**Product**
A 9 g micro servo for the swashplate of small electric model helicopters, with a kit for mounting and linkage.

**Who needs it**
We supply a large maker of model helicopters and renegotiate the price every year. This is a cheap product. Cost matters most once the ratings are met.

**Volume**
- 500,000 a year

**Must fit**
- Mount cut-out 23.3 x 12.4 mm, with two 2 mm screws 28.5 mm apart
- At most 38 mm over the fitted mounting, and 34 mm from the base to the end of the output shaft
- Output spline: 21 teeth on 4.9 mm
- Receiver pins: three, 0.64 mm square, at 2.54 mm pitch, reached by at least 180 mm of lead
- Pushrods of 0.9 mm wire, hooked on one side, on opposite sides or at right angles, out to 14 mm from the axis

**Performance at 6 V**
- 0.155 N m peak and 0.05 N m steady
- 675 degrees a second unloaded (60 degrees in 0.09 s)
- 0.3 kg held at 14 mm
- 90 degrees each way on command, and never beyond 105 degrees, even if the control fails
- At most 3.6 W at stall

**Control and supply**
- 4.8 to 6 V from the receiver
- Pulses of 0.5 to 2.5 ms every 20 ms
- The servo holds its position while pulses arrive

**Mass**
- 9 g, without the loose kit

**Environment**
- Motor and rotor vibration, which the mount must soften
- Dust and damp air; no water

## Design

## What the ratings ask of a 12 mm wide box

Holding 0.3 kg at 14 mm takes 0.3 x 9.81 x 0.014 = 0.041 N m, inside the steady 0.05 N m. The stall sizes the teeth.

A brushed motor of the 10 x 8 x 12 mm class gives 1.1 mN m at stall and 25,000 rpm at 6 V. Running at 675 degrees a second (112.5 rpm) then needs about 222:1. I choose 221.4:1. With 90% efficiency at each of four meshes, the stall is 1.1 mN m x 221.4 x 0.9⁴ = 0.16 N m.

## Fitting motor, sensor and gears

The body is 22.9 x 12 mm, which leaves 0.2 mm a side in the cut-out. The motor and an 8.4 mm potentiometer stand side by side below a deck, and the gears lie above it.

| Choice | Taken | Alternative | Why the alternative loses |
|---|---|---|---|
| Motor | upright | lying along the case | 12 + 8.4 + two 1.2 walls + a 1.3 partition = 24.1 mm, over 22.9 |
| Reduction | four stages | three stages of about 6:1 | a wheel of 9.2 mm pitch diameter needs a 1.5 mm pinion, which leaves hardly any root wall on a 1 mm pin |
| Shafts | two overlapping stacks | one shaft per gear | the axes alone span 5.1 + 3 x 5.7 = 22.2 mm |
| Gears | plastic | brass | about 0.54 cm³ of gears weighs 4.6 g in brass, half the servo |

Gears 1 and 3 run on a hard 1 mm pin. Gear 2 runs loose on the potentiometer's shaft, and the output gear is pressed onto that same shaft. The sensor therefore reads the output directly, with no mesh between them.

## What a stall asks of the teeth

At the output, 0.16 N m on a 4.2 mm pitch radius gives 38 N, or 40.5 N along the tooth's line of action. With one tooth carrying it all at its tip, 36 N of that bends the tooth, and the wheel's root sees 6 x 36 N x 0.48 mm / (4.1 x 0.70² mm³) = 52 MPa. The same sum gives the other wheels:

| Stage | Teeth | Module | Wheel face | Wheel torque at stall | Wheel root | Wheel material |
|---|---|---|---|---|---|---|
| 1 | 9:42 | 0.2 mm | 0.7 mm | 4.6 mN m | 34 MPa | PA6 |
| 2 | 7:31 | 0.3 mm | 0.95 mm | 18 mN m | 43 MPa | acetal |
| 3 | 7:25 | 0.35 mm | 1.85 mm | 59 mN m | 69 MPa | PA6-GF30 |
| 4 | 7:21 | 0.4 mm | 4.1 mm | 160 mN m | 52 MPa | acetal |

In room air I allow about 45 MPa for PA6, 65 for acetal and 100 for PA6-GF30. Only the glass-filled grade keeps the third wheel's 69 MPa under its limit, and that leaves out the notch at the root, which is still open (see the end). The choice also pairs nylon with acetal, in grease, at the last three meshes.

The widest wheel is 9.56 mm. It runs in a 9.9 mm room, which leaves side walls of 1.05 mm.

## Bearings and stops

All bearings are plain. The loose gears have 0.05 mm of play on the diameter, and the 5 mm output journal has 0.09 mm in the top cover. Below, the potentiometer's bush steadies the shaft.

A lug on the output gear meets ribs in the cover at 94 degrees each way. At stall the contact bears 0.16 N m / 3.75 mm = 43 N on 1.7 x 1.1 mm, or 23 MPa. The potentiometer's 220 degrees cover the whole 188.

## Three shells round one deck

The deck needs access from both sides: gears above, solder joints below. So a middle case carries the motor, the potentiometer and the gear pin, and two covers close it. Four 1.2 x 17 mm screws enter from below, pass through the middle case and cut their threads in the top cover.

The motor's flats sit between a partition and a rib, which take its torque. Crush ribs centre its bush and the potentiometer. Two ledges under the potentiometer take the push that puts an arm on the spline.

## Materials and processes

At 500,000 a year, moulds pay for every plastic piece that we make ourselves.

| Piece | Material | Process | What it asks of the shape |
|---|---|---|---|
| Top cover, middle case, bottom cover | tinted clear ABS | injection moulding | 0.6 degree draft, walls near 1.2 mm |
| Motor pinion | PA6 | injection moulding | one gate in the cap, no weld line in the pressed hub |
| Gears 1, 2, 3 | PA6, acetal, PA6-GF30 | injection moulding | three gates in sunk wells |
| Output gear | acetal | injection moulding | cored hub, a spoke over each gate |
| Four horns | PA6 | injection moulding | 1.5 mm plate, drafted hub |
| Two grommets | NBR | compression moulding | one flange, parted at its shoulder |
| Control board | FR4 | etched and reflowed | parts on one side, lead pads on the other |
| Motor, potentiometer, gear pin, lead with plug, eyelets, screws | various | bought | seats moulded to their sizes |

## Board and lead

The 18.6 x 9 x 0.8 mm board lies under the motor. It is soldered straight to the motor's tags and the potentiometer's legs, so no inner wires are needed. It carries a controller, a 1.8 A bridge, a 3.3 V regulator and a thermal switch.

The firmware must cut the drive to a quarter after 2 s of stall. If it hangs, 3.6 W goes on heating the plastic case, which can burn a hand. So the thermal switch sits beside a motor tag and pulls the bridge's sleep pin low at 75 °C, without the controller. The case has about 25 cm² of surface and sheds roughly 0.025 W per degree. The steady load puts 0.2 A through the motor's 10 ohm, or 0.4 W, and warms the case by 16 degrees; a lasting stall would warm it by 144. In air of 40 °C that makes 56 and 184 °C, and the switch acts between them. A fuse in the motor's line would cost torque, of which only 3% is to spare.

The 200 mm lead leaves low at the output end. A tongue on the middle case squeezes its 1 mm cores to 0.8 mm, so a pull does not go straight to the solder.

## Linkage and soft mount

Single, double and cross horns all reach 14 mm. The cross serves pushrods at right angles, since the disc's holes end at 9 mm, 5 mm short of the brief. Each tab has a 4.3 mm keyhole for a rubber grommet, and a brass eyelet limits how far the screw squeezes the rubber.

## Assembly and service

1. Press the gear pin and the potentiometer into the middle case from above.
2. Press the pinion onto the motor, and push the motor up from below.
3. Solder on the board, with its lead.
4. Drop on gears 1, 2 and 3 with grease.
5. Centre the potentiometer and press on the output gear. The flat sets the lug midway between the stops.
6. Fit the top cover, then the bottom cover, then the four screws.
7. Teach neutral and both ends to the controller, and pack the kit.

Removing the four screws frees the bottom cover and opens the board. The gearbox opens once the top cover is also pulled off the gear pin.

## Check against the brief

Besides the firmware, the pricing and the other tests below, five things hold up the release: the buyer's answer on mass, the tests of the thermal switch, the strength of the wheels, the swelling of the first mesh, and the speed. The lighter pieces that the buyer's answer may call for are not in the model that follows.

| Target | Verdict |
|---|---|
| 500,000 a year | moulded and bought pieces suit it; capacity to be confirmed |
| Cut-out and screw pitch | met: 22.9 x 12 mm body, 28.5 mm pitch |
| 38 mm over mounting, 34 mm high | met: 34.5 mm over the grommets, 30.6 mm to the shaft's end |
| Spline, receiver pins, lead | met: 21 teeth on 4.9 mm, 2.54 mm pitch, about 188 mm of the 200 mm lead between case and plug |
| Pushrods | met on one side, on opposite sides and at right angles, with 1 mm holes out to 14 mm |
| 0.155 N m peak | 0.16 N m calculated with the full 6 V at the motor, 3% to spare; lead and bridge take some of that, so the bridge may have at most 0.2 ohm, and it is to be tested with 6 V at the plug, once the wheels are made strong enough for it |
| 0.05 N m steady, 0.3 kg at 14 mm | a third of stall; motor heating to be tested |
| 675 degrees a second | not shown: 677 calculated at the motor's full 25,000 rpm, 0.3% to spare, and the gears' drag takes some of that. The drag must be worked out and the motor specified faster to suit, at the same stall torque and current; then to be tested |
| 90 degrees on command, 105 at most | hard stops at 94; a full-speed run into them, with the control failed, is to be tested |
| 3.6 W at stall | just at the limit by calculation, to be measured: the motor's 6 V / 0.6 A = 10 ohm and the lead's 0.085 ohm (0.4 m of 28 AWG) draw 0.595 A, or 3.57 W, and the logic's 5 mA adds 0.03 W. The bridge's own resistance lowers this a little |
| Supply, pulses, holding | hardware provided; firmware still to be written and tested |
| 9 g without the kit | missed by calculation, to be weighed: the servo itself is budgeted at 9 g, and lead and plug add about 1.4 g. To the buyer: may lead and plug stay out of the 9 g? If not, 1.4 g must come out of the servo with no loss of torque, so not out of motor or gears; whether the other pieces can spare it is still to be checked |
| Vibration, dust, damp | rubber mount and lipped seams; to be tested, with the first mesh's swelling still open |
| Low cost | not costed; moulds, bought pieces and assembly must be priced before the price is agreed |

Weak spots that I accept:

- **There is no clutch.** A crash or a forced horn can strip teeth.
- **Free play is about 2 degrees at the output**, by estimate, or 0.5 mm at 14 mm. Moulded plain bores cost little but are not tight.
- **The wall is only 0.65 mm** at two spots beside the last pinion.

Three that I do not accept as they stand:

- **Stall is over the plastic's limit.** The output wheel's root has an estimated local peak of about 80 MPa, above acetal's 65. By the same factor, wheels 1 to 3 reach about 52, 66 and 106 MPa, also too much. In room air the output wheel needs a face of 4.1 x 80 / 65 = 5.05 mm; a warm case asks for more. Wider faces or stronger grades must be worked out for all four, and are not in the model yet. Repeated stalls then need a test.
- **Nylon swells.** In very damp air the first mesh may drag. The growth of its two PA6 gears must be worked out against their clearance; if that closes, they need a nylon that takes up less water, such as PA12.
- **The thermal switch's 75 °C rests on an estimate.** The motor and the board run hotter than the case's average. The switch must be tested at a stall with the firmware hung, where no spot of the case may burn a hand, and at the steady 0.05 N m, where it must not trip and let go of the swashplate.

design.py (build123d, millimetres) builds the pieces and their assembly, and ends with product, the parts list, where each made piece names the folder of its shop programs. Its other words: bodies: what moves as one, the first standing still; joins: how the copies of a body hold; joints: a tree, each at 0 in the pose drawn; stops: copies that meet at the end of a range; couples: gears, screws, belts and cables; cables: drawn only; order: each copy with the way it comes from, and how far; show: about six seconds of the product at work; beside: lies by the product; yearly: how many are made in a year; spec: the ratings, loads, sizes and flows of such a product; drives: what moves each axis; tools: tool points with their payload; tolerances: datums, sizes and fits that matter, by piece.

FILE: design.py
"""9 g micro servo: three blue shells, four spur stages, motor, potentiometer and control board, with its kit beside it."""

from functools import cache
from math import acos, atan2, cos, degrees, pi, radians, sin, tan

from build123d import *


# Case
CASE_L, CASE_W, CORNER_R = 22.9, 12, 1.2
WALL, DRAFT, EDGE_R, INSIDE_R = 1.2, 0.6, 0.4, 0.3
BOTTOM_H, MIDDLE_H = 8.8, 7.7
DECK_Z = BOTTOM_H + MIDDLE_H  # the upper seam; heights in the middle case and the gearbox count from here
LIP_H, LIP_SET, LIP_PLAY, LIP_TAPER = 0.5, 0.6, 0.03, 8  # stepped lips at both seams
LIP_L, LIP_W = 15.6, 4.6  # length of the lips along the sides and across the ends
RIB_T = 1.3
SCREW_X, SCREW_Y, COLUMN_R = 9.8, 4.35, 1.75
SCREW_SPOTS = [(i * SCREW_X, j * SCREW_Y) for i in (-1, 1) for j in (-1, 1)]
SCREW_D, SCREW_L, SCREW_HEAD_D, SCREW_HEAD_H = 1.2, 17, 1.9, 0.6
SCREW_CLEAR_D, SCREW_PILOT_D, SCREW_PILOT_H = 1.35, 1, 5.2

# Axes: output, gear pin and motor, all upright on the middle line
OUTPUT_X, PIN_X, MOTOR_X = 5.5, -0.2, -5.3
SWING, STOP = 90, 94  # each way from neutral: the full command, and the hard stops beyond it

# Fits. Bores and seats of the gearbox are moulded on ground pins that are tuned at try-out to the middle of their bands
BORE_BAND, JOURNAL_BAND = 0.032, 0.04  # each way on the diameter: the small bores and seats, and the output's journal and its bearing
RUN, JOURNAL_RUN = 0.05, 0.09  # play on the diameter: the loose gears, and the output in the top cover
PIN_GRIP, KEY_GRIP = 0.015, 0.04  # interference on the diameter: the gear pin's seats, and the output gear's socket
END_PLAY, FLOAT, SEAT_PLAY = 0.15, 0.1, 0.05  # gap between faces that pass each other, play along a shaft, play a side in a seat
CRUSH_R, CRUSH = 0.2, 0.045  # crush ribs stand out of a pressed seat and bite so deep: they centre the part and take up the scatter
LEAD_IN, BORE_CHAMFER, SHAFT_CHAMFER = 0.3, 0.1, 0.1

# Top cover
TOP_H, HUMP_H, TURRET_H = 6.3, 10.1, 10.8
TURRET_R, ROOF_T = 5.85, 1.1
HUMP_END, HUMP_W = -3.3, 5.4
GEAR_ROOM_R, TURRET_ROOM_R, HUMP_ROOM_R = 4.95, 4.8, 2.05  # room for the middle wheels, the output wheel and the last pinion
TAB_SPAN, TAB_W, TAB_T, TAB_EDGE_R = 32.4, 11.4, 2, 0.2
MOUNT_PITCH, KEYHOLE_D, KEYHOLE_MOUTH = 28.5, 4.3, 3.7  # micro servo mount: two 2 mm screws beside a 23.3 x 12.4 cut-out
ROOF_Z = TURRET_H - ROOF_T
BEARING_R, BEARING_H = 3, 0.2  # a ring under the roof lengthens the output's bearing
STOP_H, STOP_T = 1.25, 2  # under the roof hang two ribs that the lug meets, and the gear pin's boss
STOP_Z = ROOF_Z - STOP_H
PIN_BOSS_R = 1.2  # the boss stands out of the hump, up to the turret's top

# Middle case
PIN_D, PIN_L, PIN_FOOT_R, PIN_FOOT_H = 1, 12, 1, 2.5
PIN_DEPTH = PIN_L - ROOF_Z
MOTOR_ROOM_R, MOTOR_RIB_H = 5.1, 5
POT_LEDGE_W, POT_LEDGE_Y, POT_RIB_PITCH = 3, 3.2, 2

# Bottom cover
BEVEL_L, BEVEL_H = 2.85, 3.2
FLOOR_T = 1  # leaves 0.3 under the board's tallest chip
HEAD_SEAT_Z, HEAD_POCKET_D = (2.8, 4.2), 2.1  # the corners are stepped for the screw heads: at the motor's end, and higher at the lead's
HEAD_SEATS = [(x, y, HEAD_SEAT_Z[x > 0]) for x, y in SCREW_SPOTS]
LEDGE_R = 2.4
NOTCH_W, NOTCH_Z, TONGUE_Z = 3.3, 3.7, 4.5  # the middle case's tongue squeezes the lead by a fifth on the notch's floor

# Gears: module, teeth, profile shift, tip diameter, diameter at which the round root meets the flank; 221.4 : 1 in all
# The loaded meshes pair nylon with acetal, in grease; the third gear, which bears most, is glass-filled
MOTOR_PINION, WHEEL_1 = (0.2, 9, 0.6, 2.38, 1.62), (0.2, 42, -0.8, 8.58, 7.9)  # the pinion's gaps are wide and deep: both gears are nylon, and swell in damp air
PINION_1, WHEEL_2 = (0.3, 7, 0.52, 2.93, 1.97), (0.3, 31, -0.55, 9.56, 8.74)
PINION_2, WHEEL_3 = (0.35, 7, 0.68, 3.48, 2.3), (0.35, 25, -0.4, 9.26, 8.22)
PINION_3, WHEEL_4 = (0.4, 7, 0.27, 3.82, 2.63), (0.4, 21, 0, 9.02, 7.88)
PRESSURE_ANGLE, BACKLASH = 20, 0.02  # the play of the bores adds 0.04 to the backlash
FACE_1, FACE_2, FACE_3, FACE_4, WHEEL_GAP = 0.7, 0.95, 1.85, 4.1, 0.2
GEAR_1_Z = END_PLAY
GEAR_2_Z = GEAR_1_Z + FACE_1 + WHEEL_GAP
GEAR_3_Z = GEAR_2_Z + FACE_2 + WHEEL_GAP
OUTPUT_Z = GEAR_3_Z + FACE_3 + END_PLAY
PINION_FACE, PINION_CAP = GEAR_3_Z - WHEEL_GAP, 0.5  # the motor's pinion starts level with the deck
WEB_T, HUB_R, RIM_R, WEB_SLOPE = 1.3, 2.5, 3.1, 30
GATES, GATE_R, WELL_D, WELL_H = 3, 2.1, 1.2, 0.25  # the gates' stubs stay in wells under each wheel

# Output gear
SHAFT_H, JOURNAL_D, SHAFT_EDGE = 14.1, 5, 0.35
SPLINE_D, SPLINE_ROOT_D, SPLINE_TEETH = 4.9, 4.55, 21  # micro servo spline 21T x 4.9
COLLAR_R, LUG_R, LUG_ANGLE = 2.8, 4.6, 40
CORING_R, CORING_H, SPOKE_T = (1.7, 2.6), 2.4, 0.9
HORN_PILOT_D, HORN_PILOT_H = 1.6, 4.8

# Motor, 12 long over its rear boss
MOTOR_D, MOTOR_FLATS, MOTOR_L, CAN_T, CAP_H = 10, 8, 11.4, 0.35, 1.4
BUSH_D, BUSH_H = 4, 1
MOTOR_SHAFT_D, UNIT_PLAY = 0.8, 0.02
MOTOR_SHAFT_L = WALL + PINION_FACE - PINION_CAP
KNURL_D, KNURL_R, KNURL_TEETH, KNURL_L, PINION_BORE_D = 0.83, 0.05, 8, 1.1, 0.78
REAR_BOSS_D, REAR_BOSS_H = 2.2, 0.6
TAG_Y, TAG_W, TAG_T, TAG_OUT = 3.2, 0.7, 0.2, 0.5
ARMATURE_D, ARMATURE_L, MAGNET_GAP, MAGNET_W, COMMUTATOR_D = 6.2, 6, 0.2, 5.6, 1.8
WINDING_SLOT = 0.8

# Potentiometer
POT_W, POT_H, POT_CORNERS = 8.4, 4, (1, 2.5)
POT_Z = -END_PLAY  # its top, just under the deck's face
POT_SHAFT_D, POT_FLAT, POT_FLAT_L, POT_KEY_H = 1.4, 1.05, 2, 4
POT_BUSH_D, POT_BUSH_H = 2.4, GEAR_2_Z - POT_Z
WIPER_D, WIPER_H = 5.4, 1
LEG_X, LEG_PITCH, LEG_W, LEG_T = -3.8, 2, 0.5, 0.3
LEG_SHOULDER_W = 1

# Board, with its parts facing the bottom cover
BOARD_L, BOARD_W, BOARD_T, BOARD_CORNER_R, BOARD_TIP_R = 18.6, 9, 0.8, 1.95, 0.5
BOARD_Z = DECK_Z - WALL - MOTOR_L  # its upper face, against the motor's cap
BOSS_HOLE_D, TAG_HOLE_D, LEG_HOLE_D = 2.4, 1, 0.8
LEAD_PAD_X, LEAD_PAD_PITCH = 7.4, 1.2

# Lead and plug: three sockets at 2.54 for 0.64 square pins (JR / Futaba receiver header)
CORE_D = 1
LEAD_Z = BOARD_Z + CORE_D / 2
PLUG_L, PLUG_W, PLUG_T, PLUG_PITCH = 14, 7.9, 2.6, 2.54
CONTACT_W, CONTACT_L, CONTACT_T, CRIMP_L, PLUG_NOSE = 1.6, 5.5, 0.2, 4.5, 0.8
LATCH_L, LATCH_SLIT = 2.5, 0.25
PLUG_AT = (104, -33, PLUG_T / 2)
LEAD_WAY = [  # the middle core: x, y, z, and the ribbon's roll
    (9.2, 0, LEAD_Z, 0), (10.9, 0, 4.1, 0), (13.8, -0.3, 2.7, -20), (17, 0.5, 1.15, -30),
    (23.5, 5.3, 2.2, 10), (28.3, 8.3, 3.5, 30), (36.3, 12.8, 4.8, 45), (47.3, 19.2, 5.3, 50), (57.3, 24.4, 5.4, 50),
    (66.9, 29.4, 5.4, 50), (81, 36.5, 4.6, 40), (96, 42, 3.2, 25), (111, 39, 2, 10), (118, 27, 1.3, 0),
    (114, 12, 1.3, 0), (106, -6, 1.3, 0), (104, -24, 1.3, 0)]

# Kit
HORN_T, HORN_HUB_D, HORN_HUB_H, SOCKET_H, SOCKET_GRIP = 1.5, 7, 4.2, 2.6, 0.03  # the socket is a push fit on the spline
HORN_RECESS_D, HORN_RECESS_H, HORN_BORE_D, ROD_HOLE_D = 4.2, 0.6, 2.2, 1
ARM_ROOT_W, ARM_TIP_W, DISC_D = 6, 3.4, 22
ARM_HOLES, DISC_HOLES = (6.5, 9, 11.5, 14), (6.5, 9)  # radii of the pushrod holes
GROMMET_D, GROMMET_H, GROMMET_FLANGE_T, GROMMET_GRIP = 6, 3.9, 0.9, 0.2
EYELET_D, EYELET_T, EYELET_FLANGE_D, EYELET_H = 2.7, 0.25, 5, 3.6
KIT_SCREW_D, MOUNT_SCREW_L, HORN_SCREW_L, KIT_HEAD_D, KIT_HEAD_H, WASHER_D, WASHER_T = 2, 8, 5, 3.5, 1.3, 5.2, 0.4

UP = (Align.CENTER, Align.CENTER, Align.MIN)
DOWN = (Align.CENTER, Align.CENTER, Align.MAX)


def level(z):
    return Plane.XY.offset(z)


def polar(r, angle):
    return r * cos(angle), r * sin(angle)


def case_outline(z=0, inset=0):
    with BuildSketch(level(z)) as outline:
        RectangleRounded(CASE_L - 2 * inset, CASE_W - 2 * inset, max(CORNER_R - inset, EDGE_R))
    return outline.sketch


def room_outline(z=0):
    """The inside of a shell, with a screw column in each corner."""
    with BuildSketch(level(z)) as outline:
        Rectangle(CASE_L - 2 * WALL, CASE_W - 2 * WALL)
        with Locations(SCREW_SPOTS):
            Circle(COLUMN_R, mode=Mode.SUBTRACT)
        fillet(outline.vertices(), 2 * INSIDE_R)
    return outline.sketch


def round_outline(x, z, r):
    with BuildSketch(level(z)) as outline:
        with Locations((x, 0)):
            Circle(r)
    return outline.sketch


def lip_outline(z, play=0, inner=WALL):
    """Four straight lips between the columns; with play, the rebates that take them."""
    with BuildSketch(level(z)) as outline:
        Rectangle(LIP_L + 4 * play, CASE_W - 2 * (LIP_SET - play))
        Rectangle(CASE_L - 2 * (LIP_SET - play), LIP_W + 4 * play)
        Rectangle(CASE_L - 2 * inner, CASE_W - 2 * inner, mode=Mode.SUBTRACT)
    return outline.sketch


def bevel_outline(inset=0):
    """The bottom cover from the side: a floor between two sloping ends."""
    slope = atan2(BEVEL_H, BEVEL_L)
    foot, rise = CASE_L / 2 - BEVEL_L - inset * tan(slope / 2), 2 * BOTTOM_H
    top = foot + rise / tan(slope)
    with BuildSketch(Plane.XZ) as outline:
        Polygon((-foot, inset), (foot, inset), (top, inset + rise), (-top, inset + rise), align=None)
    return outline.sketch


def tooth_outline(gear, z=0):
    """Involute teeth, radial below the base circle, with one tangent arc for each root; the first tooth points along +x."""
    module, teeth, shift, tip_d, foot_d = gear
    alpha, pitch_r, tip_r, foot_r = radians(PRESSURE_ANGLE), module * teeth / 2, tip_d / 2, foot_d / 2
    base_r = pitch_r * cos(alpha)
    thick = module * (pi / 2 + 2 * shift * tan(alpha)) - BACKLASH / 2
    radii = [foot_r + (tip_r - foot_r) * (k / 6) ** 1.5 for k in range(7)]
    rolls = [acos(min(base_r / r, 1)) for r in radii]
    flank = [(r, thick / (2 * pitch_r) + tan(alpha) - alpha - tan(a) + a) for r, a in zip(radii, rolls)]
    step, foot, tip = 2 * pi / teeth, flank[0][1], flank[-1][1]
    gap = step / 2 - foot
    root_r = foot_r * (cos(gap) - sin(gap) * tan((pi / 2 - gap - rolls[0]) / 2))
    with BuildSketch(level(z)) as outline:
        with BuildLine():
            for at in (k * step for k in range(teeth)):
                Spline([polar(r, at - half) for r, half in flank])
                Line(polar(tip_r, at - tip), polar(tip_r, at + tip))
                Spline([polar(r, at + half) for r, half in flank[::-1]])
                ThreePointArc(polar(foot_r, at + foot), polar(root_r, at + step / 2), polar(foot_r, at + step - foot))
        make_face()
    return outline.sketch


def spline_outline(z, play=0):
    """Fine serrations with round crests and roots."""
    step, crest, root = 2 * pi / SPLINE_TEETH, (SPLINE_D + play) / 2, (SPLINE_ROOT_D + play) / 2
    middle = (crest + root) / 2
    with BuildSketch(level(z)) as outline:
        with BuildLine():
            for k in range(2 * SPLINE_TEETH):
                at = k * step / 2
                ThreePointArc(polar(middle, at - step / 4), polar(root if k % 2 else crest, at), polar(middle, at + step / 4))
        make_face()
    return outline.sketch


def ribbed_outline(x, z, d, ribs):
    """A round seat with crush ribs, for a bush of diameter d."""
    with BuildSketch(level(z)) as outline:
        with Locations((x, 0)):
            Circle(d / 2 + SEAT_PLAY)
            with PolarLocations(d / 2 - CRUSH + CRUSH_R, ribs, start_angle=180):
                Circle(CRUSH_R, mode=Mode.SUBTRACT)
    return outline.sketch


def pot_outline(x, z, play=0):
    with BuildSketch(level(z)) as outline:
        with Locations((x, 0)):
            Rectangle(POT_W + 2 * play, POT_W + 2 * play)
        chamfer(outline.vertices().group_by(Axis.X)[0], POT_CORNERS[0])
        chamfer(outline.vertices().group_by(Axis.X)[-1], POT_CORNERS[1])
    return outline.sketch


def pot_pocket():
    """The drafted pocket that takes the potentiometer from above, down to its ledges."""
    with BuildPart() as pocket:
        extrude(pot_outline(OUTPUT_X, POT_Z - POT_H, SEAT_PLAY), POT_H - POT_Z, taper=-DRAFT)
    return pocket.part


def can_outline(z, inset=0):
    with BuildSketch(level(z)) as outline:
        Circle(MOTOR_D / 2 - inset)
        Rectangle(MOTOR_FLATS - 2 * inset, 2 * MOTOR_D, mode=Mode.INTERSECT)
    return outline.sketch


def lead_in(d, size=BORE_CHAMFER):
    """The chamfer at the mouth of a bore that rises from z = 0."""
    with BuildPart() as cone:
        Cone(d / 2 + size, d / 2 - size, 2 * size, align=UP)
    return cone.part


def shell_room(z, depth):
    """The drafted room inside a shell, from its mouth at z, with a rounded far end."""
    with BuildPart() as room:
        extrude(room_outline(z), depth, taper=DRAFT)
        fillet(room.edges().group_by(Axis.Z)[-1], INSIDE_R)
    return room.part


def pin_boss():
    """The boss that holds the gear pin's upper end."""
    with BuildPart() as boss:
        extrude(round_outline(PIN_X, STOP_Z, PIN_BOSS_R), TURRET_H - STOP_Z)
        fillet(boss.edges().group_by(Axis.Z)[-1], TAB_EDGE_R)
    return boss.part


@cache
def make_top_cover():
    ceiling = TOP_H - WALL
    with BuildPart() as cover:
        with BuildSketch():  # mounting tabs, each with a keyhole for a grommet
            RectangleRounded(TAB_SPAN, TAB_W, EDGE_R)
        extrude(amount=TAB_T, taper=DRAFT)
        fillet(cover.edges().group_by(Axis.Z)[-1], TAB_EDGE_R)
        with BuildSketch():
            with GridLocations(MOUNT_PITCH, 0, 2, 1):
                Circle(KEYHOLE_D / 2)
            with GridLocations(MOUNT_PITCH + KEYHOLE_D, 0, 2, 1):
                Rectangle(KEYHOLE_D, KEYHOLE_MOUTH)
        extrude(amount=TAB_T, mode=Mode.SUBTRACT)
        extrude(case_outline(), TOP_H, taper=DRAFT)
        fillet(cover.edges().group_by(Axis.Z)[-1], EDGE_R)
        with BuildSketch(level(ceiling)):  # hump over the gear pin
            with Locations((HUMP_END, 0)):
                RectangleRounded(OUTPUT_X - HUMP_END, HUMP_W, 2 * EDGE_R, align=(Align.MIN, Align.CENTER))
        extrude(amount=HUMP_H - ceiling, taper=DRAFT)
        fillet(cover.edges().group_by(Axis.Z)[-1], EDGE_R)
        with BuildSketch(level(ceiling)):  # turret
            with Locations((OUTPUT_X, 0)):
                Circle(TURRET_R)
        extrude(amount=TURRET_H - ceiling, taper=DRAFT)
        fillet(cover.edges().group_by(Axis.Z)[-1], EDGE_R)
        add(shell_room(0, ceiling), mode=Mode.SUBTRACT)
        for x in (OUTPUT_X, PIN_X):
            extrude(round_outline(x, 0, GEAR_ROOM_R), ceiling, taper=DRAFT, mode=Mode.SUBTRACT)
        extrude(round_outline(OUTPUT_X, ceiling, TURRET_ROOM_R), ROOF_Z - ceiling, taper=DRAFT, mode=Mode.SUBTRACT)
        extrude(round_outline(PIN_X, ceiling, HUMP_ROOM_R), STOP_Z - ceiling, taper=DRAFT, mode=Mode.SUBTRACT)
        for side in (1, -1):  # stop ribs, each with one face on a radius
            with Locations(Location((OUTPUT_X, 0, STOP_Z), side * (STOP + LUG_ANGLE / 2))):
                with Locations((COLLAR_R + FLOAT, side * STOP_T / 2)):
                    Box(TURRET_R - WALL / 2 - COLLAR_R, STOP_T, STOP_H, align=(Align.MIN, Align.CENTER, Align.MIN))
        with Locations((OUTPUT_X, 0, ROOF_Z - BEARING_H)):  # plain bearing of the output, greased
            Cylinder(BEARING_R, BEARING_H, align=UP)
            Cylinder((JOURNAL_D + JOURNAL_RUN) / 2, BEARING_H + ROOF_T, align=UP, mode=Mode.SUBTRACT)
            add(lead_in(JOURNAL_D + JOURNAL_RUN), mode=Mode.SUBTRACT)
        add(pin_boss())
        with Locations((PIN_X, 0, STOP_Z)):  # blind press seat for the gear pin
            Cylinder((PIN_D - PIN_GRIP) / 2, STOP_H + END_PLAY, align=UP, mode=Mode.SUBTRACT)
            add(lead_in(PIN_D - PIN_GRIP), mode=Mode.SUBTRACT)
        extrude(lip_outline(0, LIP_PLAY, 2 * WALL), LIP_H + 2 * LIP_PLAY, mode=Mode.SUBTRACT)
        with Locations(SCREW_SPOTS):
            Cylinder(SCREW_PILOT_D / 2, SCREW_PILOT_H, align=UP, mode=Mode.SUBTRACT)
            Cone(SCREW_CLEAR_D / 2, SCREW_PILOT_D / 2, LEAD_IN, align=UP, mode=Mode.SUBTRACT)
    return cover.part


@cache
def make_middle_case():
    motor_side, pot_rib = MOTOR_FLATS / 2 + SEAT_PLAY, POT_W / 2 - CRUSH + CRUSH_R
    in_wall_x, in_wall_y = (CASE_L - WALL) / 2, (CASE_W - WALL) / 2
    with BuildPart() as case:
        extrude(case_outline(-MIDDLE_H), MIDDLE_H, taper=DRAFT)
        extrude(lip_outline(0), LIP_H, taper=LIP_TAPER)
        extrude(lip_outline(-MIDDLE_H), -LIP_H, taper=LIP_TAPER)
        add(shell_room(-MIDDLE_H, MIDDLE_H - WALL), mode=Mode.SUBTRACT)
        extrude(round_outline(MOTOR_X, -MIDDLE_H - LIP_H, MOTOR_ROOM_R), MIDDLE_H + LIP_H - WALL, taper=DRAFT, mode=Mode.SUBTRACT)
        with BuildSketch(level(-MIDDLE_H)):  # tongue that closes the lead's notch and grips the lead
            with Locations((in_wall_x, 0)):
                Rectangle(WALL, NOTCH_W - 2 * LIP_PLAY)
        extrude(amount=TONGUE_Z - BOTTOM_H, taper=DRAFT)
        with BuildSketch(level(-WALL)):  # a partition and a rib hold the motor by its flats
            with Locations((MOTOR_X + motor_side, 0)):
                Rectangle(RIB_T, 2 * in_wall_y, align=(Align.MIN, Align.CENTER))
            with Locations((-in_wall_x, 0)):
                Rectangle(in_wall_x + MOTOR_X - motor_side, RIB_T, align=(Align.MIN, Align.CENTER))
        extrude(amount=-MOTOR_RIB_H, taper=DRAFT)
        extrude(ribbed_outline(MOTOR_X, -WALL, BUSH_D, 6), WALL, mode=Mode.SUBTRACT)  # seat of the motor's bush
        with Locations((MOTOR_X, 0, -WALL)):
            Cone(BUSH_D / 2 + END_PLAY, BUSH_D / 2 - 2 * CRUSH, LEAD_IN, align=UP, mode=Mode.SUBTRACT)
        extrude(round_outline(PIN_X, -WALL, PIN_FOOT_R), -PIN_FOOT_H, taper=DRAFT)
        extrude(round_outline(PIN_X, 0, PIN_FOOT_R), GEAR_1_Z)  # thrust face of the first gear
        with Locations(Location((PIN_X, 0, GEAR_1_Z), (180, 0, 0))):  # blind press seat for the gear pin
            Cylinder((PIN_D - PIN_GRIP) / 2, PIN_DEPTH + GEAR_1_Z, align=UP, mode=Mode.SUBTRACT)
            add(lead_in(PIN_D - PIN_GRIP), mode=Mode.SUBTRACT)
        with BuildSketch(level(-WALL)):  # two ledges carry the potentiometer, and with it the push that puts a horn on
            with Locations((OUTPUT_X, 0)):
                with GridLocations(0, POT_LEDGE_Y + in_wall_y, 1, 2):
                    Rectangle(POT_LEDGE_W, in_wall_y - POT_LEDGE_Y)
        extrude(amount=POT_Z - POT_H, taper=DRAFT)
        add(pot_pocket(), mode=Mode.SUBTRACT)
        with Locations((OUTPUT_X, 0)):  # its crush ribs: two on each side, two at each end
            with GridLocations(POT_RIB_PITCH, 2 * pot_rib, 2, 2):
                Cylinder(CRUSH_R, POT_H - POT_Z, align=DOWN)
            with GridLocations(2 * pot_rib, POT_RIB_PITCH, 2, 2):
                Cylinder(CRUSH_R, WALL, align=DOWN)
        extrude(pot_outline(OUTPUT_X, 0, END_PLAY), -LEAD_IN, taper=40, mode=Mode.SUBTRACT)
        with Locations(SCREW_SPOTS):
            Cone(SCREW_CLEAR_D / 2 + MIDDLE_H * tan(radians(DRAFT)), SCREW_CLEAR_D / 2, MIDDLE_H, align=DOWN, mode=Mode.SUBTRACT)
    return case.part


def bottom_room():
    with BuildPart() as room:
        extrude(room_outline(BOTTOM_H), -BOTTOM_H, taper=DRAFT)
        extrude(bevel_outline(FLOOR_T), CASE_W, both=True, mode=Mode.INTERSECT)
        fillet(room.edges().filter_by(Axis.X).group_by(Axis.Z)[0], INSIDE_R)
        extrude(round_outline(MOTOR_X, BOTTOM_H, MOTOR_ROOM_R), BOARD_Z - LEAD_IN - BOTTOM_H, taper=DRAFT)
        with Locations([(x, y, BOARD_Z - BOARD_T - END_PLAY) for x, y in SCREW_SPOTS]):  # walls round the screw heads back the board
            Cylinder(LEDGE_R, BOTTOM_H, align=DOWN, mode=Mode.SUBTRACT)
    return room.part


@cache
def make_bottom_cover():
    with BuildPart() as cover:
        extrude(case_outline(BOTTOM_H), -BOTTOM_H, taper=DRAFT)
        extrude(bevel_outline(), CASE_W, both=True, mode=Mode.INTERSECT)
        fillet(cover.edges().filter_by(Axis.Y).group_by(Axis.Z)[0], CORNER_R)
        fillet(cover.edges().filter_by(Axis.X).group_by(Axis.Z)[0], EDGE_R)
        add(bottom_room(), mode=Mode.SUBTRACT)
        extrude(lip_outline(BOTTOM_H, LIP_PLAY, 2 * WALL), -LIP_H - 2 * LIP_PLAY, mode=Mode.SUBTRACT)
        with BuildSketch(level(BOTTOM_H)):  # notch for the lead
            with Locations((CASE_L / 2, 0)):
                Rectangle(4 * WALL, NOTCH_W)
        extrude(amount=NOTCH_Z - BOTTOM_H, taper=DRAFT, mode=Mode.SUBTRACT)
        for end, seat in zip((-1, 1), HEAD_SEAT_Z):
            with BuildSketch():  # pockets for the screw heads, open toward the corners
                with Locations((end * (SCREW_X + HEAD_POCKET_D / 2), SCREW_Y)):
                    SlotCenterToCenter(HEAD_POCKET_D, HEAD_POCKET_D)
                with Locations((end * (SCREW_X - LEAD_IN + HEAD_POCKET_D / 2), SCREW_Y + HEAD_POCKET_D / 2)):
                    Rectangle(HEAD_POCKET_D, HEAD_POCKET_D)
                mirror(about=Plane.XZ)
            extrude(amount=seat, taper=DRAFT, mode=Mode.SUBTRACT)
        for x, y, seat in HEAD_SEATS:
            with Locations((x, y, seat)):
                depth = BOTTOM_H - seat
                Cone(SCREW_CLEAR_D / 2, SCREW_CLEAR_D / 2 + depth * tan(radians(DRAFT)), depth, align=UP, mode=Mode.SUBTRACT)
    return cover.part


@cache
def make_motor_pinion():
    """Its bore is blind: pressed home, the cap stops on the shaft's end and the pinion stands clear of the bush."""
    with BuildPart() as pinion:
        extrude(tooth_outline(MOTOR_PINION), PINION_FACE)
        Cylinder(PINION_BORE_D / 2, PINION_FACE - PINION_CAP, align=UP, mode=Mode.SUBTRACT)
        add(lead_in(PINION_BORE_D), mode=Mode.SUBTRACT)
    return pinion.part


def gate_wells():
    with BuildSketch() as wells:
        with PolarLocations(GATE_R, GATES):
            Circle(WELL_D / 2)
    return wells.sketch


def compound_gear(wheel, face, pinion, height, shaft_d):
    """A wheel with a pinion standing on it, loose on its shaft."""
    with BuildPart() as gear:
        extrude(tooth_outline(wheel), face)
        extrude(tooth_outline(pinion, face), height - face)
        Cylinder((shaft_d + RUN) / 2, height, align=UP, mode=Mode.SUBTRACT)
        add(lead_in(shaft_d + RUN), mode=Mode.SUBTRACT)
        extrude(gate_wells(), WELL_H, mode=Mode.SUBTRACT)
    return gear.part


@cache
def make_gear_1():
    return compound_gear(WHEEL_1, FACE_1, PINION_1, GEAR_3_Z - GEAR_1_Z, PIN_D)


@cache
def make_gear_2():
    """It stands on the potentiometer's bush, under the output gear's hub."""
    return compound_gear(WHEEL_2, FACE_2, PINION_2, OUTPUT_Z - FLOAT - GEAR_2_Z, POT_SHAFT_D)


@cache
def make_gear_3():
    with BuildPart() as gear:
        add(compound_gear(WHEEL_3, FACE_3, PINION_3, STOP_Z - END_PLAY - GEAR_3_Z, PIN_D))
        with BuildSketch(level(WEB_T)):  # the sunk web keeps grease
            Circle(RIM_R)
            Circle(HUB_R, mode=Mode.SUBTRACT)
        extrude(amount=FACE_3 - WEB_T, taper=-WEB_SLOPE, mode=Mode.SUBTRACT)
    return gear.part


@cache
def make_output_gear():
    collar, lug = ROOF_Z - BEARING_H - FLOAT - OUTPUT_Z, ROOF_Z - END_PLAY - OUTPUT_Z
    spline, top = TURRET_H - OUTPUT_Z, SHAFT_H - OUTPUT_Z
    with BuildPart() as gear:
        extrude(tooth_outline(WHEEL_4), FACE_4)
        Cylinder(COLLAR_R, collar, align=UP)  # takes the end thrust under the turret
        Cylinder(JOURNAL_D / 2, spline, align=UP)
        extrude(spline_outline(spline), top - spline)
        with BuildSketch(Plane.XZ):  # lead-in for the horn
            Polygon((SPLINE_D / 2 - SHAFT_EDGE, top), (SPLINE_D / 2 + SHAFT_EDGE, top - 2 * SHAFT_EDGE), (SPLINE_D / 2 + SHAFT_EDGE, top), align=None)
        revolve(axis=Axis.Z, mode=Mode.SUBTRACT)
        with BuildSketch(Plane.XZ.rotated((0, 0, -LUG_ANGLE / 2))):  # stop lug, stepped to pass the bearing's ring
            step, low = BEARING_R + FLOAT, collar - SEAT_PLAY
            Polygon((JOURNAL_D / 2, FACE_4), (LUG_R, FACE_4), (LUG_R, lug), (step, lug), (step, low), (JOURNAL_D / 2, low), align=None)
        revolve(axis=Axis.Z, revolution_arc=LUG_ANGLE)
        with BuildSketch():  # cored from below, with a spoke over each gate
            Circle(CORING_R[1])
            Circle(CORING_R[0], mode=Mode.SUBTRACT)
            with PolarLocations(GATE_R, GATES):
                Rectangle(GATE_R, SPOKE_T, mode=Mode.SUBTRACT)
        extrude(amount=CORING_H, mode=Mode.SUBTRACT)
        extrude(gate_wells(), WELL_H, mode=Mode.SUBTRACT)
        Cylinder((POT_SHAFT_D - KEY_GRIP) / 2, POT_KEY_H, align=UP, mode=Mode.SUBTRACT)  # press socket for the potentiometer's shaft
        add(lead_in(POT_SHAFT_D - KEY_GRIP), mode=Mode.SUBTRACT)
        with Locations((POT_FLAT - KEY_GRIP / 2, 0, POT_KEY_H)):  # its key is tight on the whole flat, so the reading has no play
            Box(POT_SHAFT_D, POT_SHAFT_D, POT_FLAT_L - END_PLAY, align=DOWN)
        with Locations((0, 0, top)):
            CounterSinkHole(HORN_PILOT_D / 2, KIT_SCREW_D / 2, HORN_PILOT_H, 90)
    return gear.part


@cache
def make_board():
    """Seen from the parts' side; it is fitted turned over about x."""
    with BuildPart() as board:
        with BuildSketch() as outline:
            Rectangle(BOARD_L, BOARD_W)
            with Locations(SCREW_SPOTS):
                Circle(BOARD_CORNER_R, mode=Mode.SUBTRACT)
            tips = outline.vertices().group_by(Axis.Y)
            fillet(tips[0] + tips[-1], BOARD_TIP_R)  # they clear the bottom cover's rounded corners
            with Locations((MOTOR_X, 0)):
                Circle(BOSS_HOLE_D / 2, mode=Mode.SUBTRACT)
                with GridLocations(0, 2 * TAG_Y, 1, 2):
                    Circle(TAG_HOLE_D / 2, mode=Mode.SUBTRACT)
            with Locations((OUTPUT_X + LEG_X, 0)):
                with GridLocations(0, LEG_PITCH, 1, 3):
                    Circle(LEG_HOLE_D / 2, mode=Mode.SUBTRACT)
        extrude(amount=BOARD_T)
    return board.part


@cache
def make_motor_can():
    """Steel can with its bush and two magnets; z = 0 is the front face."""
    with BuildPart() as can:
        extrude(can_outline(0), CAP_H - MOTOR_L)
        fillet(can.edges().group_by(Axis.Z)[-1], EDGE_R)
        extrude(can_outline(-CAN_T, CAN_T), -MOTOR_L, mode=Mode.SUBTRACT)
        with BuildSketch(level(-CAP_H)):
            Circle((MOTOR_D - CAN_T) / 2)
            Rectangle(MAGNET_W, 2 * MOTOR_D, mode=Mode.INTERSECT)
            Circle(ARMATURE_D / 2 + MAGNET_GAP, mode=Mode.SUBTRACT)
        extrude(amount=-ARMATURE_L)
        Cylinder(BUSH_D / 2, BUSH_H, align=UP)
        Hole((MOTOR_SHAFT_D + UNIT_PLAY) / 2)
    return can.part


@cache
def make_motor_cap():
    """Brush cap with the rear bearing and two solder tags."""
    with BuildPart() as cap:
        extrude(can_outline(0), CAP_H)
        Cylinder(REAR_BOSS_D / 2, REAR_BOSS_H, align=DOWN)
        with GridLocations(0, 2 * TAG_Y, 1, 2):
            Box(TAG_W, TAG_T, BOARD_T + TAG_OUT, align=DOWN)
        Cylinder((MOTOR_SHAFT_D + UNIT_PLAY) / 2, CAP_H, align=UP, mode=Mode.SUBTRACT)
    return cap.part


@cache
def make_motor_rotor():
    """Shaft with a straight knurl for the pinion, three-pole armature and commutator."""
    with BuildPart() as rotor:
        with Locations((0, 0, MOTOR_SHAFT_L)):
            Cylinder(MOTOR_SHAFT_D / 2, MOTOR_SHAFT_L + MOTOR_L, align=DOWN)
        chamfer(rotor.edges().group_by(Axis.Z)[-1], SHAFT_CHAMFER)
        with BuildSketch(level(MOTOR_SHAFT_L - SHAFT_CHAMFER - KNURL_L)):
            with PolarLocations(KNURL_D / 2 - KNURL_R, KNURL_TEETH):
                Circle(KNURL_R)
        extrude(amount=KNURL_L)
        with BuildSketch(level(-CAP_H)):
            Circle(ARMATURE_D / 2)
            with PolarLocations(ARMATURE_D / 2, 3):
                SlotCenterToCenter(ARMATURE_D / 2, WINDING_SLOT, mode=Mode.SUBTRACT)
        extrude(amount=-ARMATURE_L)
        with Locations((0, 0, -CAN_T - FLOAT)):
            Cylinder(COMMUTATOR_D / 2, MOTOR_L - CAP_H - CAN_T - 2 * FLOAT, align=DOWN)
    return rotor.part


@cache
def make_pot_body():
    """z = 0 is its top face; its bush guides the shaft right up to the second gear, and is that gear's thrust face."""
    leg = DECK_Z + POT_Z - POT_H - BOARD_Z
    with BuildPart() as body:
        extrude(pot_outline(0, 0), -POT_H)
        Cylinder(POT_BUSH_D / 2, POT_BUSH_H, align=UP)
        Hole((POT_SHAFT_D + UNIT_PLAY) / 2)
        with Locations((0, 0, WIPER_H - POT_H)):
            Cylinder(WIPER_D / 2 + END_PLAY, WIPER_H + 2 * UNIT_PLAY, align=UP, mode=Mode.SUBTRACT)
        with Locations((LEG_X, 0, -POT_H)):
            with GridLocations(0, LEG_PITCH, 1, 3):
                Box(LEG_T, LEG_SHOULDER_W, leg, align=DOWN)  # the shoulders stand on the board
                Box(LEG_T, LEG_W, leg + BOARD_T + TAG_OUT, align=DOWN)
    return body.part


@cache
def make_pot_shaft():
    """The wiper's disc and the shaft; its flat starts well inside the output gear, where it is no longer bent."""
    top = OUTPUT_Z + POT_KEY_H - POT_Z
    with BuildPart() as shaft:
        with Locations((0, 0, top)):
            Cylinder(POT_SHAFT_D / 2, top + POT_H, align=DOWN)
        with Locations((POT_FLAT, 0, top)):
            Box(POT_SHAFT_D, POT_SHAFT_D, POT_FLAT_L, align=DOWN, mode=Mode.SUBTRACT)
        chamfer(shaft.edges().group_by(Axis.Z)[-1], SHAFT_CHAMFER)
        with Locations((0, 0, WIPER_H + UNIT_PLAY - POT_H)):
            Cylinder(WIPER_D / 2, WIPER_H, align=UP)
    return shaft.part


@cache
def make_gear_pin():
    with BuildPart() as pin:
        Cylinder(PIN_D / 2, PIN_L, align=UP)
        chamfer(pin.edges().filter_by(GeomType.CIRCLE), SHAFT_CHAMFER)
    return pin.part


def tapping_screw(d, length, head_d, head_h, washer_d=0):
    """Pan head with a cross recess, and a pointed shank."""
    with BuildPart() as screw:
        Cylinder(head_d / 2, head_h, align=UP)
        fillet(screw.edges().group_by(Axis.Z)[-1], head_h / 2)
        if washer_d:
            Cylinder(washer_d / 2, WASHER_T, align=UP)
        for plane in (Plane.XZ, Plane.YZ):
            with BuildSketch(plane):
                Polygon((-d / 2, head_h), (-d / 6, head_h / 4), (d / 6, head_h / 4), (d / 2, head_h), align=None)
            extrude(amount=d / 8, both=True, mode=Mode.SUBTRACT)
        Cylinder(d / 2, length - d / 2, align=DOWN)
        with Locations((0, 0, -length)):
            Cone(d / 5, d / 2, d / 2, align=UP)
    return screw.part


@cache
def make_case_screw():
    return tapping_screw(SCREW_D, SCREW_L, SCREW_HEAD_D, SCREW_HEAD_H)


@cache
def make_mounting_screw():
    return tapping_screw(KIT_SCREW_D, MOUNT_SCREW_L, KIT_HEAD_D, KIT_HEAD_H, WASHER_D)


@cache
def make_horn_screw():
    return tapping_screw(KIT_SCREW_D, HORN_SCREW_L, KIT_HEAD_D, KIT_HEAD_H)


@cache
def make_plug_housing():
    """The lead enters at x = 0; the pins enter at the far end."""
    along = (Align.MIN, Align.CENTER, Align.CENTER)
    with BuildPart() as plug:
        Box(PLUG_L, PLUG_W, PLUG_T, align=along)
        chamfer(plug.edges().filter_by(Axis.X).group_by(Axis.Z)[0], EDGE_R)  # two bevels key it
        with GridLocations(0, PLUG_PITCH, 1, 3):
            Box(PLUG_L - PLUG_NOSE, CONTACT_W, CONTACT_W, align=along, mode=Mode.SUBTRACT)
            Box(PLUG_L, CORE_D, CORE_D, align=along, mode=Mode.SUBTRACT)
            with Locations((PLUG_L - CONTACT_L, 0, 0)):  # latch windows
                Box(CONTACT_W, CONTACT_W, PLUG_T, align=UP, mode=Mode.SUBTRACT)
            with Locations((PLUG_L - CONTACT_L - (CONTACT_W + LATCH_L) / 2, 0, 0)):  # slits beside the latch tongues
                with GridLocations(0, CONTACT_W - LATCH_SLIT, 1, 2):
                    Box(LATCH_L, LATCH_SLIT, PLUG_T, align=UP, mode=Mode.SUBTRACT)
    return plug.part


@cache
def make_plug_contact():
    """A square socket along +x, with the crimp barrel behind it."""
    with BuildPart() as contact:
        with BuildSketch(Plane.YZ):
            Rectangle(CONTACT_W, CONTACT_W)
            Circle(CORE_D / 2, mode=Mode.SUBTRACT)
        extrude(amount=CONTACT_L)
        with BuildSketch(Plane.YZ):
            Circle(CORE_D / 2 + CONTACT_T)
            Circle(CORE_D / 2, mode=Mode.SUBTRACT)
        extrude(amount=-CRIMP_L)
    return contact.part


def arm_outline(count, holes, tip_w):
    """Tapered arms, evenly spaced, with a row of pushrod holes in each."""
    with BuildSketch() as outline:
        for turn in range(0, 360, 360 // count):
            with Locations(Rot(Z=turn)):
                Polygon((0, -ARM_ROOT_W / 2), (holes[-1], -tip_w / 2), (holes[-1], tip_w / 2), (0, ARM_ROOT_W / 2), align=None)
                with Locations((holes[-1], 0)):
                    Circle(tip_w / 2)
        for r in holes:
            with PolarLocations(r, count):
                Circle(ROD_HOLE_D / 2, mode=Mode.SUBTRACT)
    return outline.sketch


def horn(outline):
    """A plate with a splined hub; z = 0 is the face with the screw's recess."""
    with BuildPart() as part:
        extrude(outline, HORN_T)
        with BuildSketch():
            Circle(HORN_HUB_D / 2)
        extrude(amount=HORN_HUB_H, taper=2 * DRAFT)
        extrude(spline_outline(HORN_HUB_H, -SOCKET_GRIP), -SOCKET_H, mode=Mode.SUBTRACT)
        with Locations(Location((0, 0, HORN_HUB_H), (180, 0, 0))):
            add(lead_in(SPLINE_ROOT_D, LEAD_IN), mode=Mode.SUBTRACT)
        Cylinder(HORN_RECESS_D / 2, HORN_RECESS_H, align=UP, mode=Mode.SUBTRACT)
        Hole(HORN_BORE_D / 2)
    return part.part


@cache
def make_single_horn():
    return horn(arm_outline(1, ARM_HOLES, ARM_TIP_W))


@cache
def make_double_horn():
    return horn(arm_outline(2, ARM_HOLES, ARM_TIP_W))


@cache
def make_cross_horn():
    return horn(arm_outline(4, ARM_HOLES, ARM_TIP_W))


@cache
def make_disc_horn():
    with BuildSketch() as disc:
        Circle(DISC_D / 2)
        for r in DISC_HOLES:
            with PolarLocations(r, 4):
                Circle(ROD_HOLE_D / 2, mode=Mode.SUBTRACT)
    return horn(disc.sketch)


@cache
def make_grommet():
    """The flange lies under the tab. The shank is tight in the keyhole and stands 1 above it; the screw's washer
    squeezes that into a bead, and stops on the eyelet 0.45 clear of the tab."""
    with BuildPart() as grommet:
        Cylinder(GROMMET_D / 2, GROMMET_FLANGE_T, align=UP)
        fillet(grommet.edges().group_by(Axis.Z)[0], EDGE_R)
        Cylinder((KEYHOLE_D + GROMMET_GRIP) / 2, GROMMET_H, align=UP)
        Hole((EYELET_D - GROMMET_GRIP) / 2)
    return grommet.part


@cache
def make_eyelet():
    with BuildPart() as eyelet:
        Cylinder(EYELET_FLANGE_D / 2, EYELET_T, align=UP)
        Cylinder(EYELET_D / 2, EYELET_H, align=UP)
        fillet(eyelet.edges().filter_by(GeomType.CIRCLE).group_by(Axis.Z)[1].sort_by(SortBy.LENGTH)[0], EYELET_T)
        Hole(EYELET_D / 2 - EYELET_T)
    return eyelet.part


def meshed(angle, wheel, pinion, toward):
    """The turn of a pinion that lies in the direction toward from a wheel which is turned by angle."""
    return (toward + 180 - (180 - (toward - angle) * wheel[1]) / pinion[1]) % (360 / pinion[1])


def lying(screw, x, y, turn, head_d, length):
    """The place of a kit screw that lies on the rim of its head and on its tip."""
    lean = Rot(Z=turn) * Rot(X=90 - degrees(atan2((head_d - KIT_SCREW_D) / 2, length - KIT_SCREW_D / 2)))
    return Pos(x, y, -(lean * screw).bounding_box().min.Z) * lean


def core(side):
    """One core of the ribbon from its pad to its contact: side is 1 for black, 0 for red and -1 for white."""
    start = [(LEAD_PAD_X, 0, LEAD_Z, 0)]
    end = [(PLUG_AT[0], PLUG_AT[1] - run, PLUG_AT[2], 0) for run in (0, PLUG_L - PLUG_NOSE - CONTACT_L - CRIMP_L / 2)]
    way = start + LEAD_WAY + end
    spreads = [LEAD_PAD_PITCH] + [CORE_D] * len(LEAD_WAY) + [PLUG_PITCH] * 2
    spots = [Vector(row[:3]) for row in way]
    headings = [(spots[min(k + 1, len(way) - 1)] - spots[max(k - 1, 0)]).normalized() for k in range(len(way))]
    headings[1], headings[-3] = headings[0], headings[-1]
    through = []
    for row, spot, heading, spread in zip(way, spots, headings, spreads):
        across = Vector(0, 0, 1).cross(heading).normalized().rotate(Axis((0, 0, 0), heading), row[3])
        through.append(["case", [round(v, 2) for v in spot + across * side * spread], [round(v, 3) for v in heading]])
    return through

GEAR_3_TURN = meshed(0, WHEEL_4, PINION_3, 180)
GEAR_2_TURN = meshed(GEAR_3_TURN, WHEEL_3, PINION_2, 0)
GEAR_1_TURN = meshed(GEAR_2_TURN, WHEEL_2, PINION_1, 180)
MOTOR_TURN = meshed(GEAR_1_TURN, WHEEL_1, MOTOR_PINION, 180)
PLUG = Location(PLUG_AT, -90)

if __name__ == "__main__":
    assembly = Compound(children=[
        Location((0, 0, 0)) * make_bottom_cover(),  # Bottom cover-1
        Location((0, 0, DECK_Z)) * make_middle_case(),  # Middle case-1
        Location((0, 0, DECK_Z)) * make_top_cover(),  # Top cover-1
        *[Location(seat, (180, 0, 0)) * make_case_screw() for seat in HEAD_SEATS],  # Case screw
        Location((MOTOR_X, 0, DECK_Z - WALL)) * make_motor_can(),  # Motor can-1
        Location((MOTOR_X, 0, BOARD_Z)) * make_motor_cap(),  # Motor cap-1
        Location((MOTOR_X, 0, DECK_Z - WALL), MOTOR_TURN) * make_motor_rotor(),  # Motor rotor-1
        Location((MOTOR_X, 0, DECK_Z), MOTOR_TURN) * make_motor_pinion(),  # Motor pinion-1
        Location((OUTPUT_X, 0, DECK_Z + POT_Z)) * make_pot_body(),  # Potentiometer body-1
        Location((OUTPUT_X, 0, DECK_Z + POT_Z)) * make_pot_shaft(),  # Potentiometer shaft-1
        Location((0, 0, BOARD_Z), (180, 0, 0)) * make_board(),  # Control board-1
        Location((PIN_X, 0, DECK_Z - PIN_DEPTH)) * make_gear_pin(),  # Gear pin-1
        Location((PIN_X, 0, DECK_Z + GEAR_1_Z), GEAR_1_TURN) * make_gear_1(),  # First gear-1
        Location((OUTPUT_X, 0, DECK_Z + GEAR_2_Z), GEAR_2_TURN) * make_gear_2(),  # Second gear-1
        Location((PIN_X, 0, DECK_Z + GEAR_3_Z), GEAR_3_TURN) * make_gear_3(),  # Third gear-1
        Location((OUTPUT_X, 0, DECK_Z + OUTPUT_Z)) * make_output_gear(),  # Output gear-1
        PLUG * make_plug_housing(),  # Plug housing-1
        *[PLUG * Pos(PLUG_L - PLUG_NOSE - CONTACT_L, k * PLUG_PITCH) * make_plug_contact() for k in (1, 0, -1)],  # Plug contact
        Location((-35, -8, 0)) * make_disc_horn(),  # Disc horn-1
        Location((20, -28, HORN_HUB_H), (180, 0, 45)) * make_cross_horn(),  # Cross horn-1
        Location((-31, -45, HORN_HUB_H), (180, 0, 0)) * make_double_horn(),  # Double horn-1
        Location((-22, -22, 0), -90) * make_single_horn(),  # Single horn-1
        *[Location((-14, y, 0)) * make_grommet() for y in (-28, -35.5)],  # Grommet
        *[Location((x, y, 0)) * make_eyelet() for x, y in ((-7.5, -35), (-2, -38))],  # Eyelet
        *[lying(make_mounting_screw(), x, -42.5, 180, WASHER_D, MOUNT_SCREW_L) * make_mounting_screw() for x in (-11, -5)],  # Mounting screw
        lying(make_horn_screw(), 0.5, -44, 180, KIT_HEAD_D, HORN_SCREW_L) * make_horn_screw(),  # Horn screw-1
    ])

BLUE, WHITE = "#0a4bb0 clear plastic", "#eeeade plastic"  # the shells are the clear grade of ABS (MABS)
MOTOR = "brushed DC motor 10 x 8 x 12, 6 V, 25000 rpm, stall 1.1 mN m and 0.6 A, knurled shaft 0.8"
POT = "servo potentiometer 8.4 mm, 5k linear, 220 deg, brass bush, steel shaft 1.4 with a flat"
SOCKET = "servo lead 3 x 28 AWG, 200 mm, with its DC supply and signal plug, 3 crimp sockets at 2.54, 3 A"
KIT = ["Disc horn-1", "Cross horn-1", "Double horn-1", "Single horn-1", "Grommet-1", "Grommet-2", "Eyelet-1", "Eyelet-2", "Mounting screw-1", "Mounting screw-2", "Horn screw-1"]


def tapping(d, pitch, length):
    return [{"male": True, "d": d, "pitch": -pitch, "from": [0, 0, 0], "to": [0, 0, -length]}]


def hinge(name, x, **more):
    return {"name": name, "type": "hinge", "on": "case", "moves": name, "at": [x, 0, DECK_Z], "axis": [0, 0, 1], **more}


def held(x, z, d, band=BORE_BAND):
    """An upright round face of diameter d that is gauged to a band each way."""
    return {"at": [x, d / 2, z], "size": [-band, band]}


product = {
    "name": "9 g micro servo",
    "yearly": 500000,
    "pieces": {
        "Top cover": {"folder": "top_cover", "material": "ABS", "finish": BLUE},
        "Middle case": {"folder": "middle_case", "material": "ABS", "finish": BLUE},
        "Bottom cover": {"folder": "bottom_cover", "material": "ABS", "finish": BLUE},
        "Motor pinion": {"folder": "motor_pinion", "material": "PA6", "finish": WHITE},
        "First gear": {"folder": "first_gear", "material": "PA6", "finish": WHITE},
        "Second gear": {"folder": "second_gear", "material": "acetal (POM)", "finish": WHITE},
        "Third gear": {"folder": "third_gear", "material": "PA6-GF30", "finish": WHITE},
        "Output gear": {"folder": "output_gear", "material": "acetal (POM)", "finish": WHITE},
        "Control board": {"folder": "control_board", "material": "FR4", "finish": "green plastic"},
        "Single horn": {"folder": "single_horn", "material": "PA6", "finish": WHITE},
        "Double horn": {"folder": "double_horn", "material": "PA6", "finish": WHITE},
        "Cross horn": {"folder": "cross_horn", "material": "PA6", "finish": WHITE},
        "Disc horn": {"folder": "disc_horn", "material": "PA6", "finish": WHITE},
        "Grommet": {"folder": "grommet", "material": "rubber NBR", "finish": "black rubber"},
        "Motor can": {"bought": MOTOR, "material": "steel", "finish": "nickel", "grams": 1.9},
        "Motor cap": {"bought": MOTOR, "material": "PA6 with brass tags", "finish": "black plastic", "grams": 0.2},
        "Motor rotor": {"bought": MOTOR, "material": "steel", "finish": "copper", "grams": 1.2},
        "Potentiometer body": {"bought": POT, "material": "phenolic with brass legs", "finish": "#2f3a35 plastic", "grams": 0.55},
        "Potentiometer shaft": {"bought": POT, "material": "steel", "finish": "steel", "grams": 0.2},
        "Gear pin": {"bought": "shaft 1 x 12, hardened and ground", "material": "bearing steel 100Cr6", "finish": "steel", "grams": 0.07},
        "Case screw": {"bought": "pan head screw for plastics 1.2 x 17", "material": "steel", "finish": "nickel", "grams": 0.15, "threads": tapping(SCREW_D, 0.3, SCREW_L)},
        "Plug housing": {"bought": SOCKET, "material": "PA6", "finish": "black plastic", "grams": 0.2},
        "Plug contact": {"bought": SOCKET, "material": "phosphor bronze", "finish": "tin", "grams": 0.06},
        "Eyelet": {"bought": "flanged eyelet 2.7 x 3.6", "material": "brass", "finish": "nickel", "grams": 0.08},
        "Mounting screw": {"bought": "washer head tapping screw 2 x 8", "material": "steel", "finish": "nickel", "grams": 0.28, "threads": tapping(KIT_SCREW_D, 0.6, MOUNT_SCREW_L)},
        "Horn screw": {"bought": "pan head screw for plastics 2 x 5", "material": "steel", "finish": "nickel", "grams": 0.17, "threads": tapping(KIT_SCREW_D, 0.6, HORN_SCREW_L)},
    },
    "bodies": {
        "case": ["Middle case-1"],
        "output": ["Output gear-1", "Potentiometer shaft-1"],
        "third gear": ["Third gear-1"],
        "second gear": ["Second gear-1"],
        "first gear": ["First gear-1"],
        "motor": ["Motor rotor-1", "Motor pinion-1"],
    },
    "joins": [  # motor and potentiometer bite on crush ribs; the pinion sits on a knurl, the output gear on a flat, the pin between two blind seats
        ["Motor can-1", "Middle case-1", "press"],
        ["Potentiometer body-1", "Middle case-1", "press"],
        ["Gear pin-1", "Middle case-1", "press"],
        ["Gear pin-1", "Top cover-1", "press"],
        ["Motor pinion-1", "Motor rotor-1", "press"],
        ["Output gear-1", "Potentiometer shaft-1", "press"],
        ["Control board-1", "Motor cap-1", "solder"],
        ["Control board-1", "Potentiometer body-1", "solder"],
    ],
    "joints": [
        hinge("output", OUTPUT_X, range=[-STOP, STOP]),
        hinge("third gear", PIN_X),
        hinge("second gear", OUTPUT_X),  # it runs loose on the potentiometer's shaft; its turn is counted from the case
        hinge("first gear", PIN_X),
        hinge("motor", MOTOR_X),
    ],
    "stops": [{"joint": "output", "at": end, "between": ["Output gear-1", "Top cover-1"]} for end in (-STOP, STOP)],
    "couples": [
        {"follows": "third gear", "drive": "output", "ratio": -WHEEL_4[1] / PINION_3[1], "between": ["Third gear-1", "Output gear-1"]},
        {"follows": "second gear", "drive": "third gear", "ratio": -WHEEL_3[1] / PINION_2[1], "between": ["Second gear-1", "Third gear-1"]},
        {"follows": "first gear", "drive": "second gear", "ratio": -WHEEL_2[1] / PINION_1[1], "between": ["First gear-1", "Second gear-1"]},
        {"follows": "motor", "drive": "first gear", "ratio": -WHEEL_1[1] / MOTOR_PINION[1], "between": ["Motor pinion-1", "First gear-1"]},
    ],
    # At 6 V: 1.1 mN m x 221.4 x 0.9 a stage gives 0.16 N m at stall, a third of it steadily, and 60 degrees in 0.09 s; at 4.8 V, 0.13 N m and 0.11 s.
    "drives": [{"joint": "output", "by": ["Motor can-1", "Motor rotor-1"], "rated": 0.05, "peak": 0.155, "speed": 675}],
    # The load acts at the outer hole of a horn; the horns lie beside the servo, so the point is given on the output gear
    "tools": [{"on": "Output gear-1", "at": [OUTPUT_X + ARM_HOLES[-1], 0, DECK_Z + SHAFT_H], "payload_kg": 0.3}],
    # Supply: 4.8 to 6 V from the receiver, 0.6 A at stall, by the red and black cores (28 AWG) to J1; it feeds the bridge U2 (1.8 A).
    # Protection: U2 shuts off on a short or when hot, and R1 guards U1 if the plug is turned round. There is no fuse: when the wiper has stood
    # for 2 s under full drive, U1 cuts its pulses to a quarter until the command changes. Should U1 hang, the thermal switch U4, beside a
    # motor tag, pulls U2's sleep pin low at 75 deg and lets it go 10 deg lower.
    # Logic: 3.3 V, 5 mA, from the regulator U3, for the controller U1, the bridge's logic, the thermal switch U4 and the potentiometer.
    # Motor: driven by U2 through its two tags, which are soldered into the board.
    # Potentiometer: its three legs are soldered into the board; the wiper goes to U1's analogue input.
    # Command: pulses of 0.5 to 2.5 ms by the white core through R1 to U1. Neutral and both ends are taught to U1 at the final test, so that no
    # command reaches a hard stop. There is no brake or stop button. U1's firmware is left out
    "cables": [
        {"d": CORE_D, "finish": "black plastic", "through": core(1)},
        {"d": CORE_D, "finish": "#a3182b plastic", "through": core(0)},
        {"d": CORE_D, "finish": "white plastic", "through": core(-1)},
    ],
    "order": [
        {"put": ["Middle case-1"]},
        {"put": ["Gear pin-1"], "from": [0, 0, 1], "travel": 6},
        {"put": ["Potentiometer body-1", "Potentiometer shaft-1"], "from": [0, 0, 1], "travel": 18},
        {"group": "motor", "steps": [
            {"put": ["Motor can-1", "Motor cap-1", "Motor rotor-1"]},
            {"put": ["Motor pinion-1"], "from": [0, 0, 1], "travel": 5}]},
        {"put": ["@motor"], "from": [0, 0, -1], "travel": 20},
        {"put": ["Control board-1"], "from": [0, 0, -1], "travel": 25},
        {"put": ["Plug housing-1", "Plug contact-1", "Plug contact-2", "Plug contact-3"], "from": [0, 0, 1], "travel": 10},  # its lead is soldered to the board first
        {"put": ["First gear-1"], "from": [0, 0, 1], "travel": 12},  # teeth and bores get a little grease
        {"put": ["Second gear-1"], "from": [0, 0, 1], "travel": 15},
        {"put": ["Third gear-1"], "from": [0, 0, 1], "travel": 18},
        {"put": ["Output gear-1"], "from": [0, 0, 1], "travel": 21},  # the flat sets the lug midway between the stops at the wiper's centre
        {"put": ["Top cover-1"], "from": [0, 0, 1], "travel": 36},
        {"put": ["Bottom cover-1"], "from": [0, 0, -1], "travel": 36},
        {"put": [f"Case screw-{k}" for k in (1, 2, 3, 4)], "from": [0, 0, -1], "travel": 56},
        {"put": KIT, "from": [0, 0, 1], "travel": 10},
    ],
    "show": [
        {"move": {"output": SWING}, "seconds": 1.2},
        {"move": {"output": -SWING}, "seconds": 2.2},
        {"move": {"output": SWING / 2}, "seconds": 1.6},
        {"move": {"output": 0}, "seconds": 1},
    ],
    "beside": KIT,
    "tolerances": {
        "Top cover": {"features": [held(OUTPUT_X, ROOF_Z + ROOF_T / 2, JOURNAL_D + JOURNAL_RUN, JOURNAL_BAND), held(PIN_X, STOP_Z + STOP_H / 2, PIN_D - PIN_GRIP)]},
        "Middle case": {"features": [held(PIN_X, -WALL / 2, PIN_D - PIN_GRIP)]},
        "Motor pinion": {"features": [held(0, PINION_FACE / 2, PINION_BORE_D)]},
        "First gear": {"features": [held(0, FACE_1, PIN_D + RUN)]},
        "Second gear": {"features": [held(0, FACE_2, POT_SHAFT_D + RUN)]},
        "Third gear": {"features": [held(0, FACE_3, PIN_D + RUN)]},
        "Output gear": {"features": [held(0, ROOF_Z + ROOF_T / 2 - OUTPUT_Z, JOURNAL_D, JOURNAL_BAND), held(0, POT_FLAT_L / 2, POT_SHAFT_D - KEY_GRIP)]},
    },
    "spec": {
        "grams": 9,
        "work": [{"drive": "motor", "by": "motor", "out": "output", "travel": 2 * STOP, "newtons": 155, "rated": 1.1}],
        "loads": [{"joint": "output", "newton_metres": 0.16}],  # the stall at 6 V
        "size": [None, None, DECK_Z + SHAFT_H],
        "volts": 6,
        "watts": 3.6,
    },
}
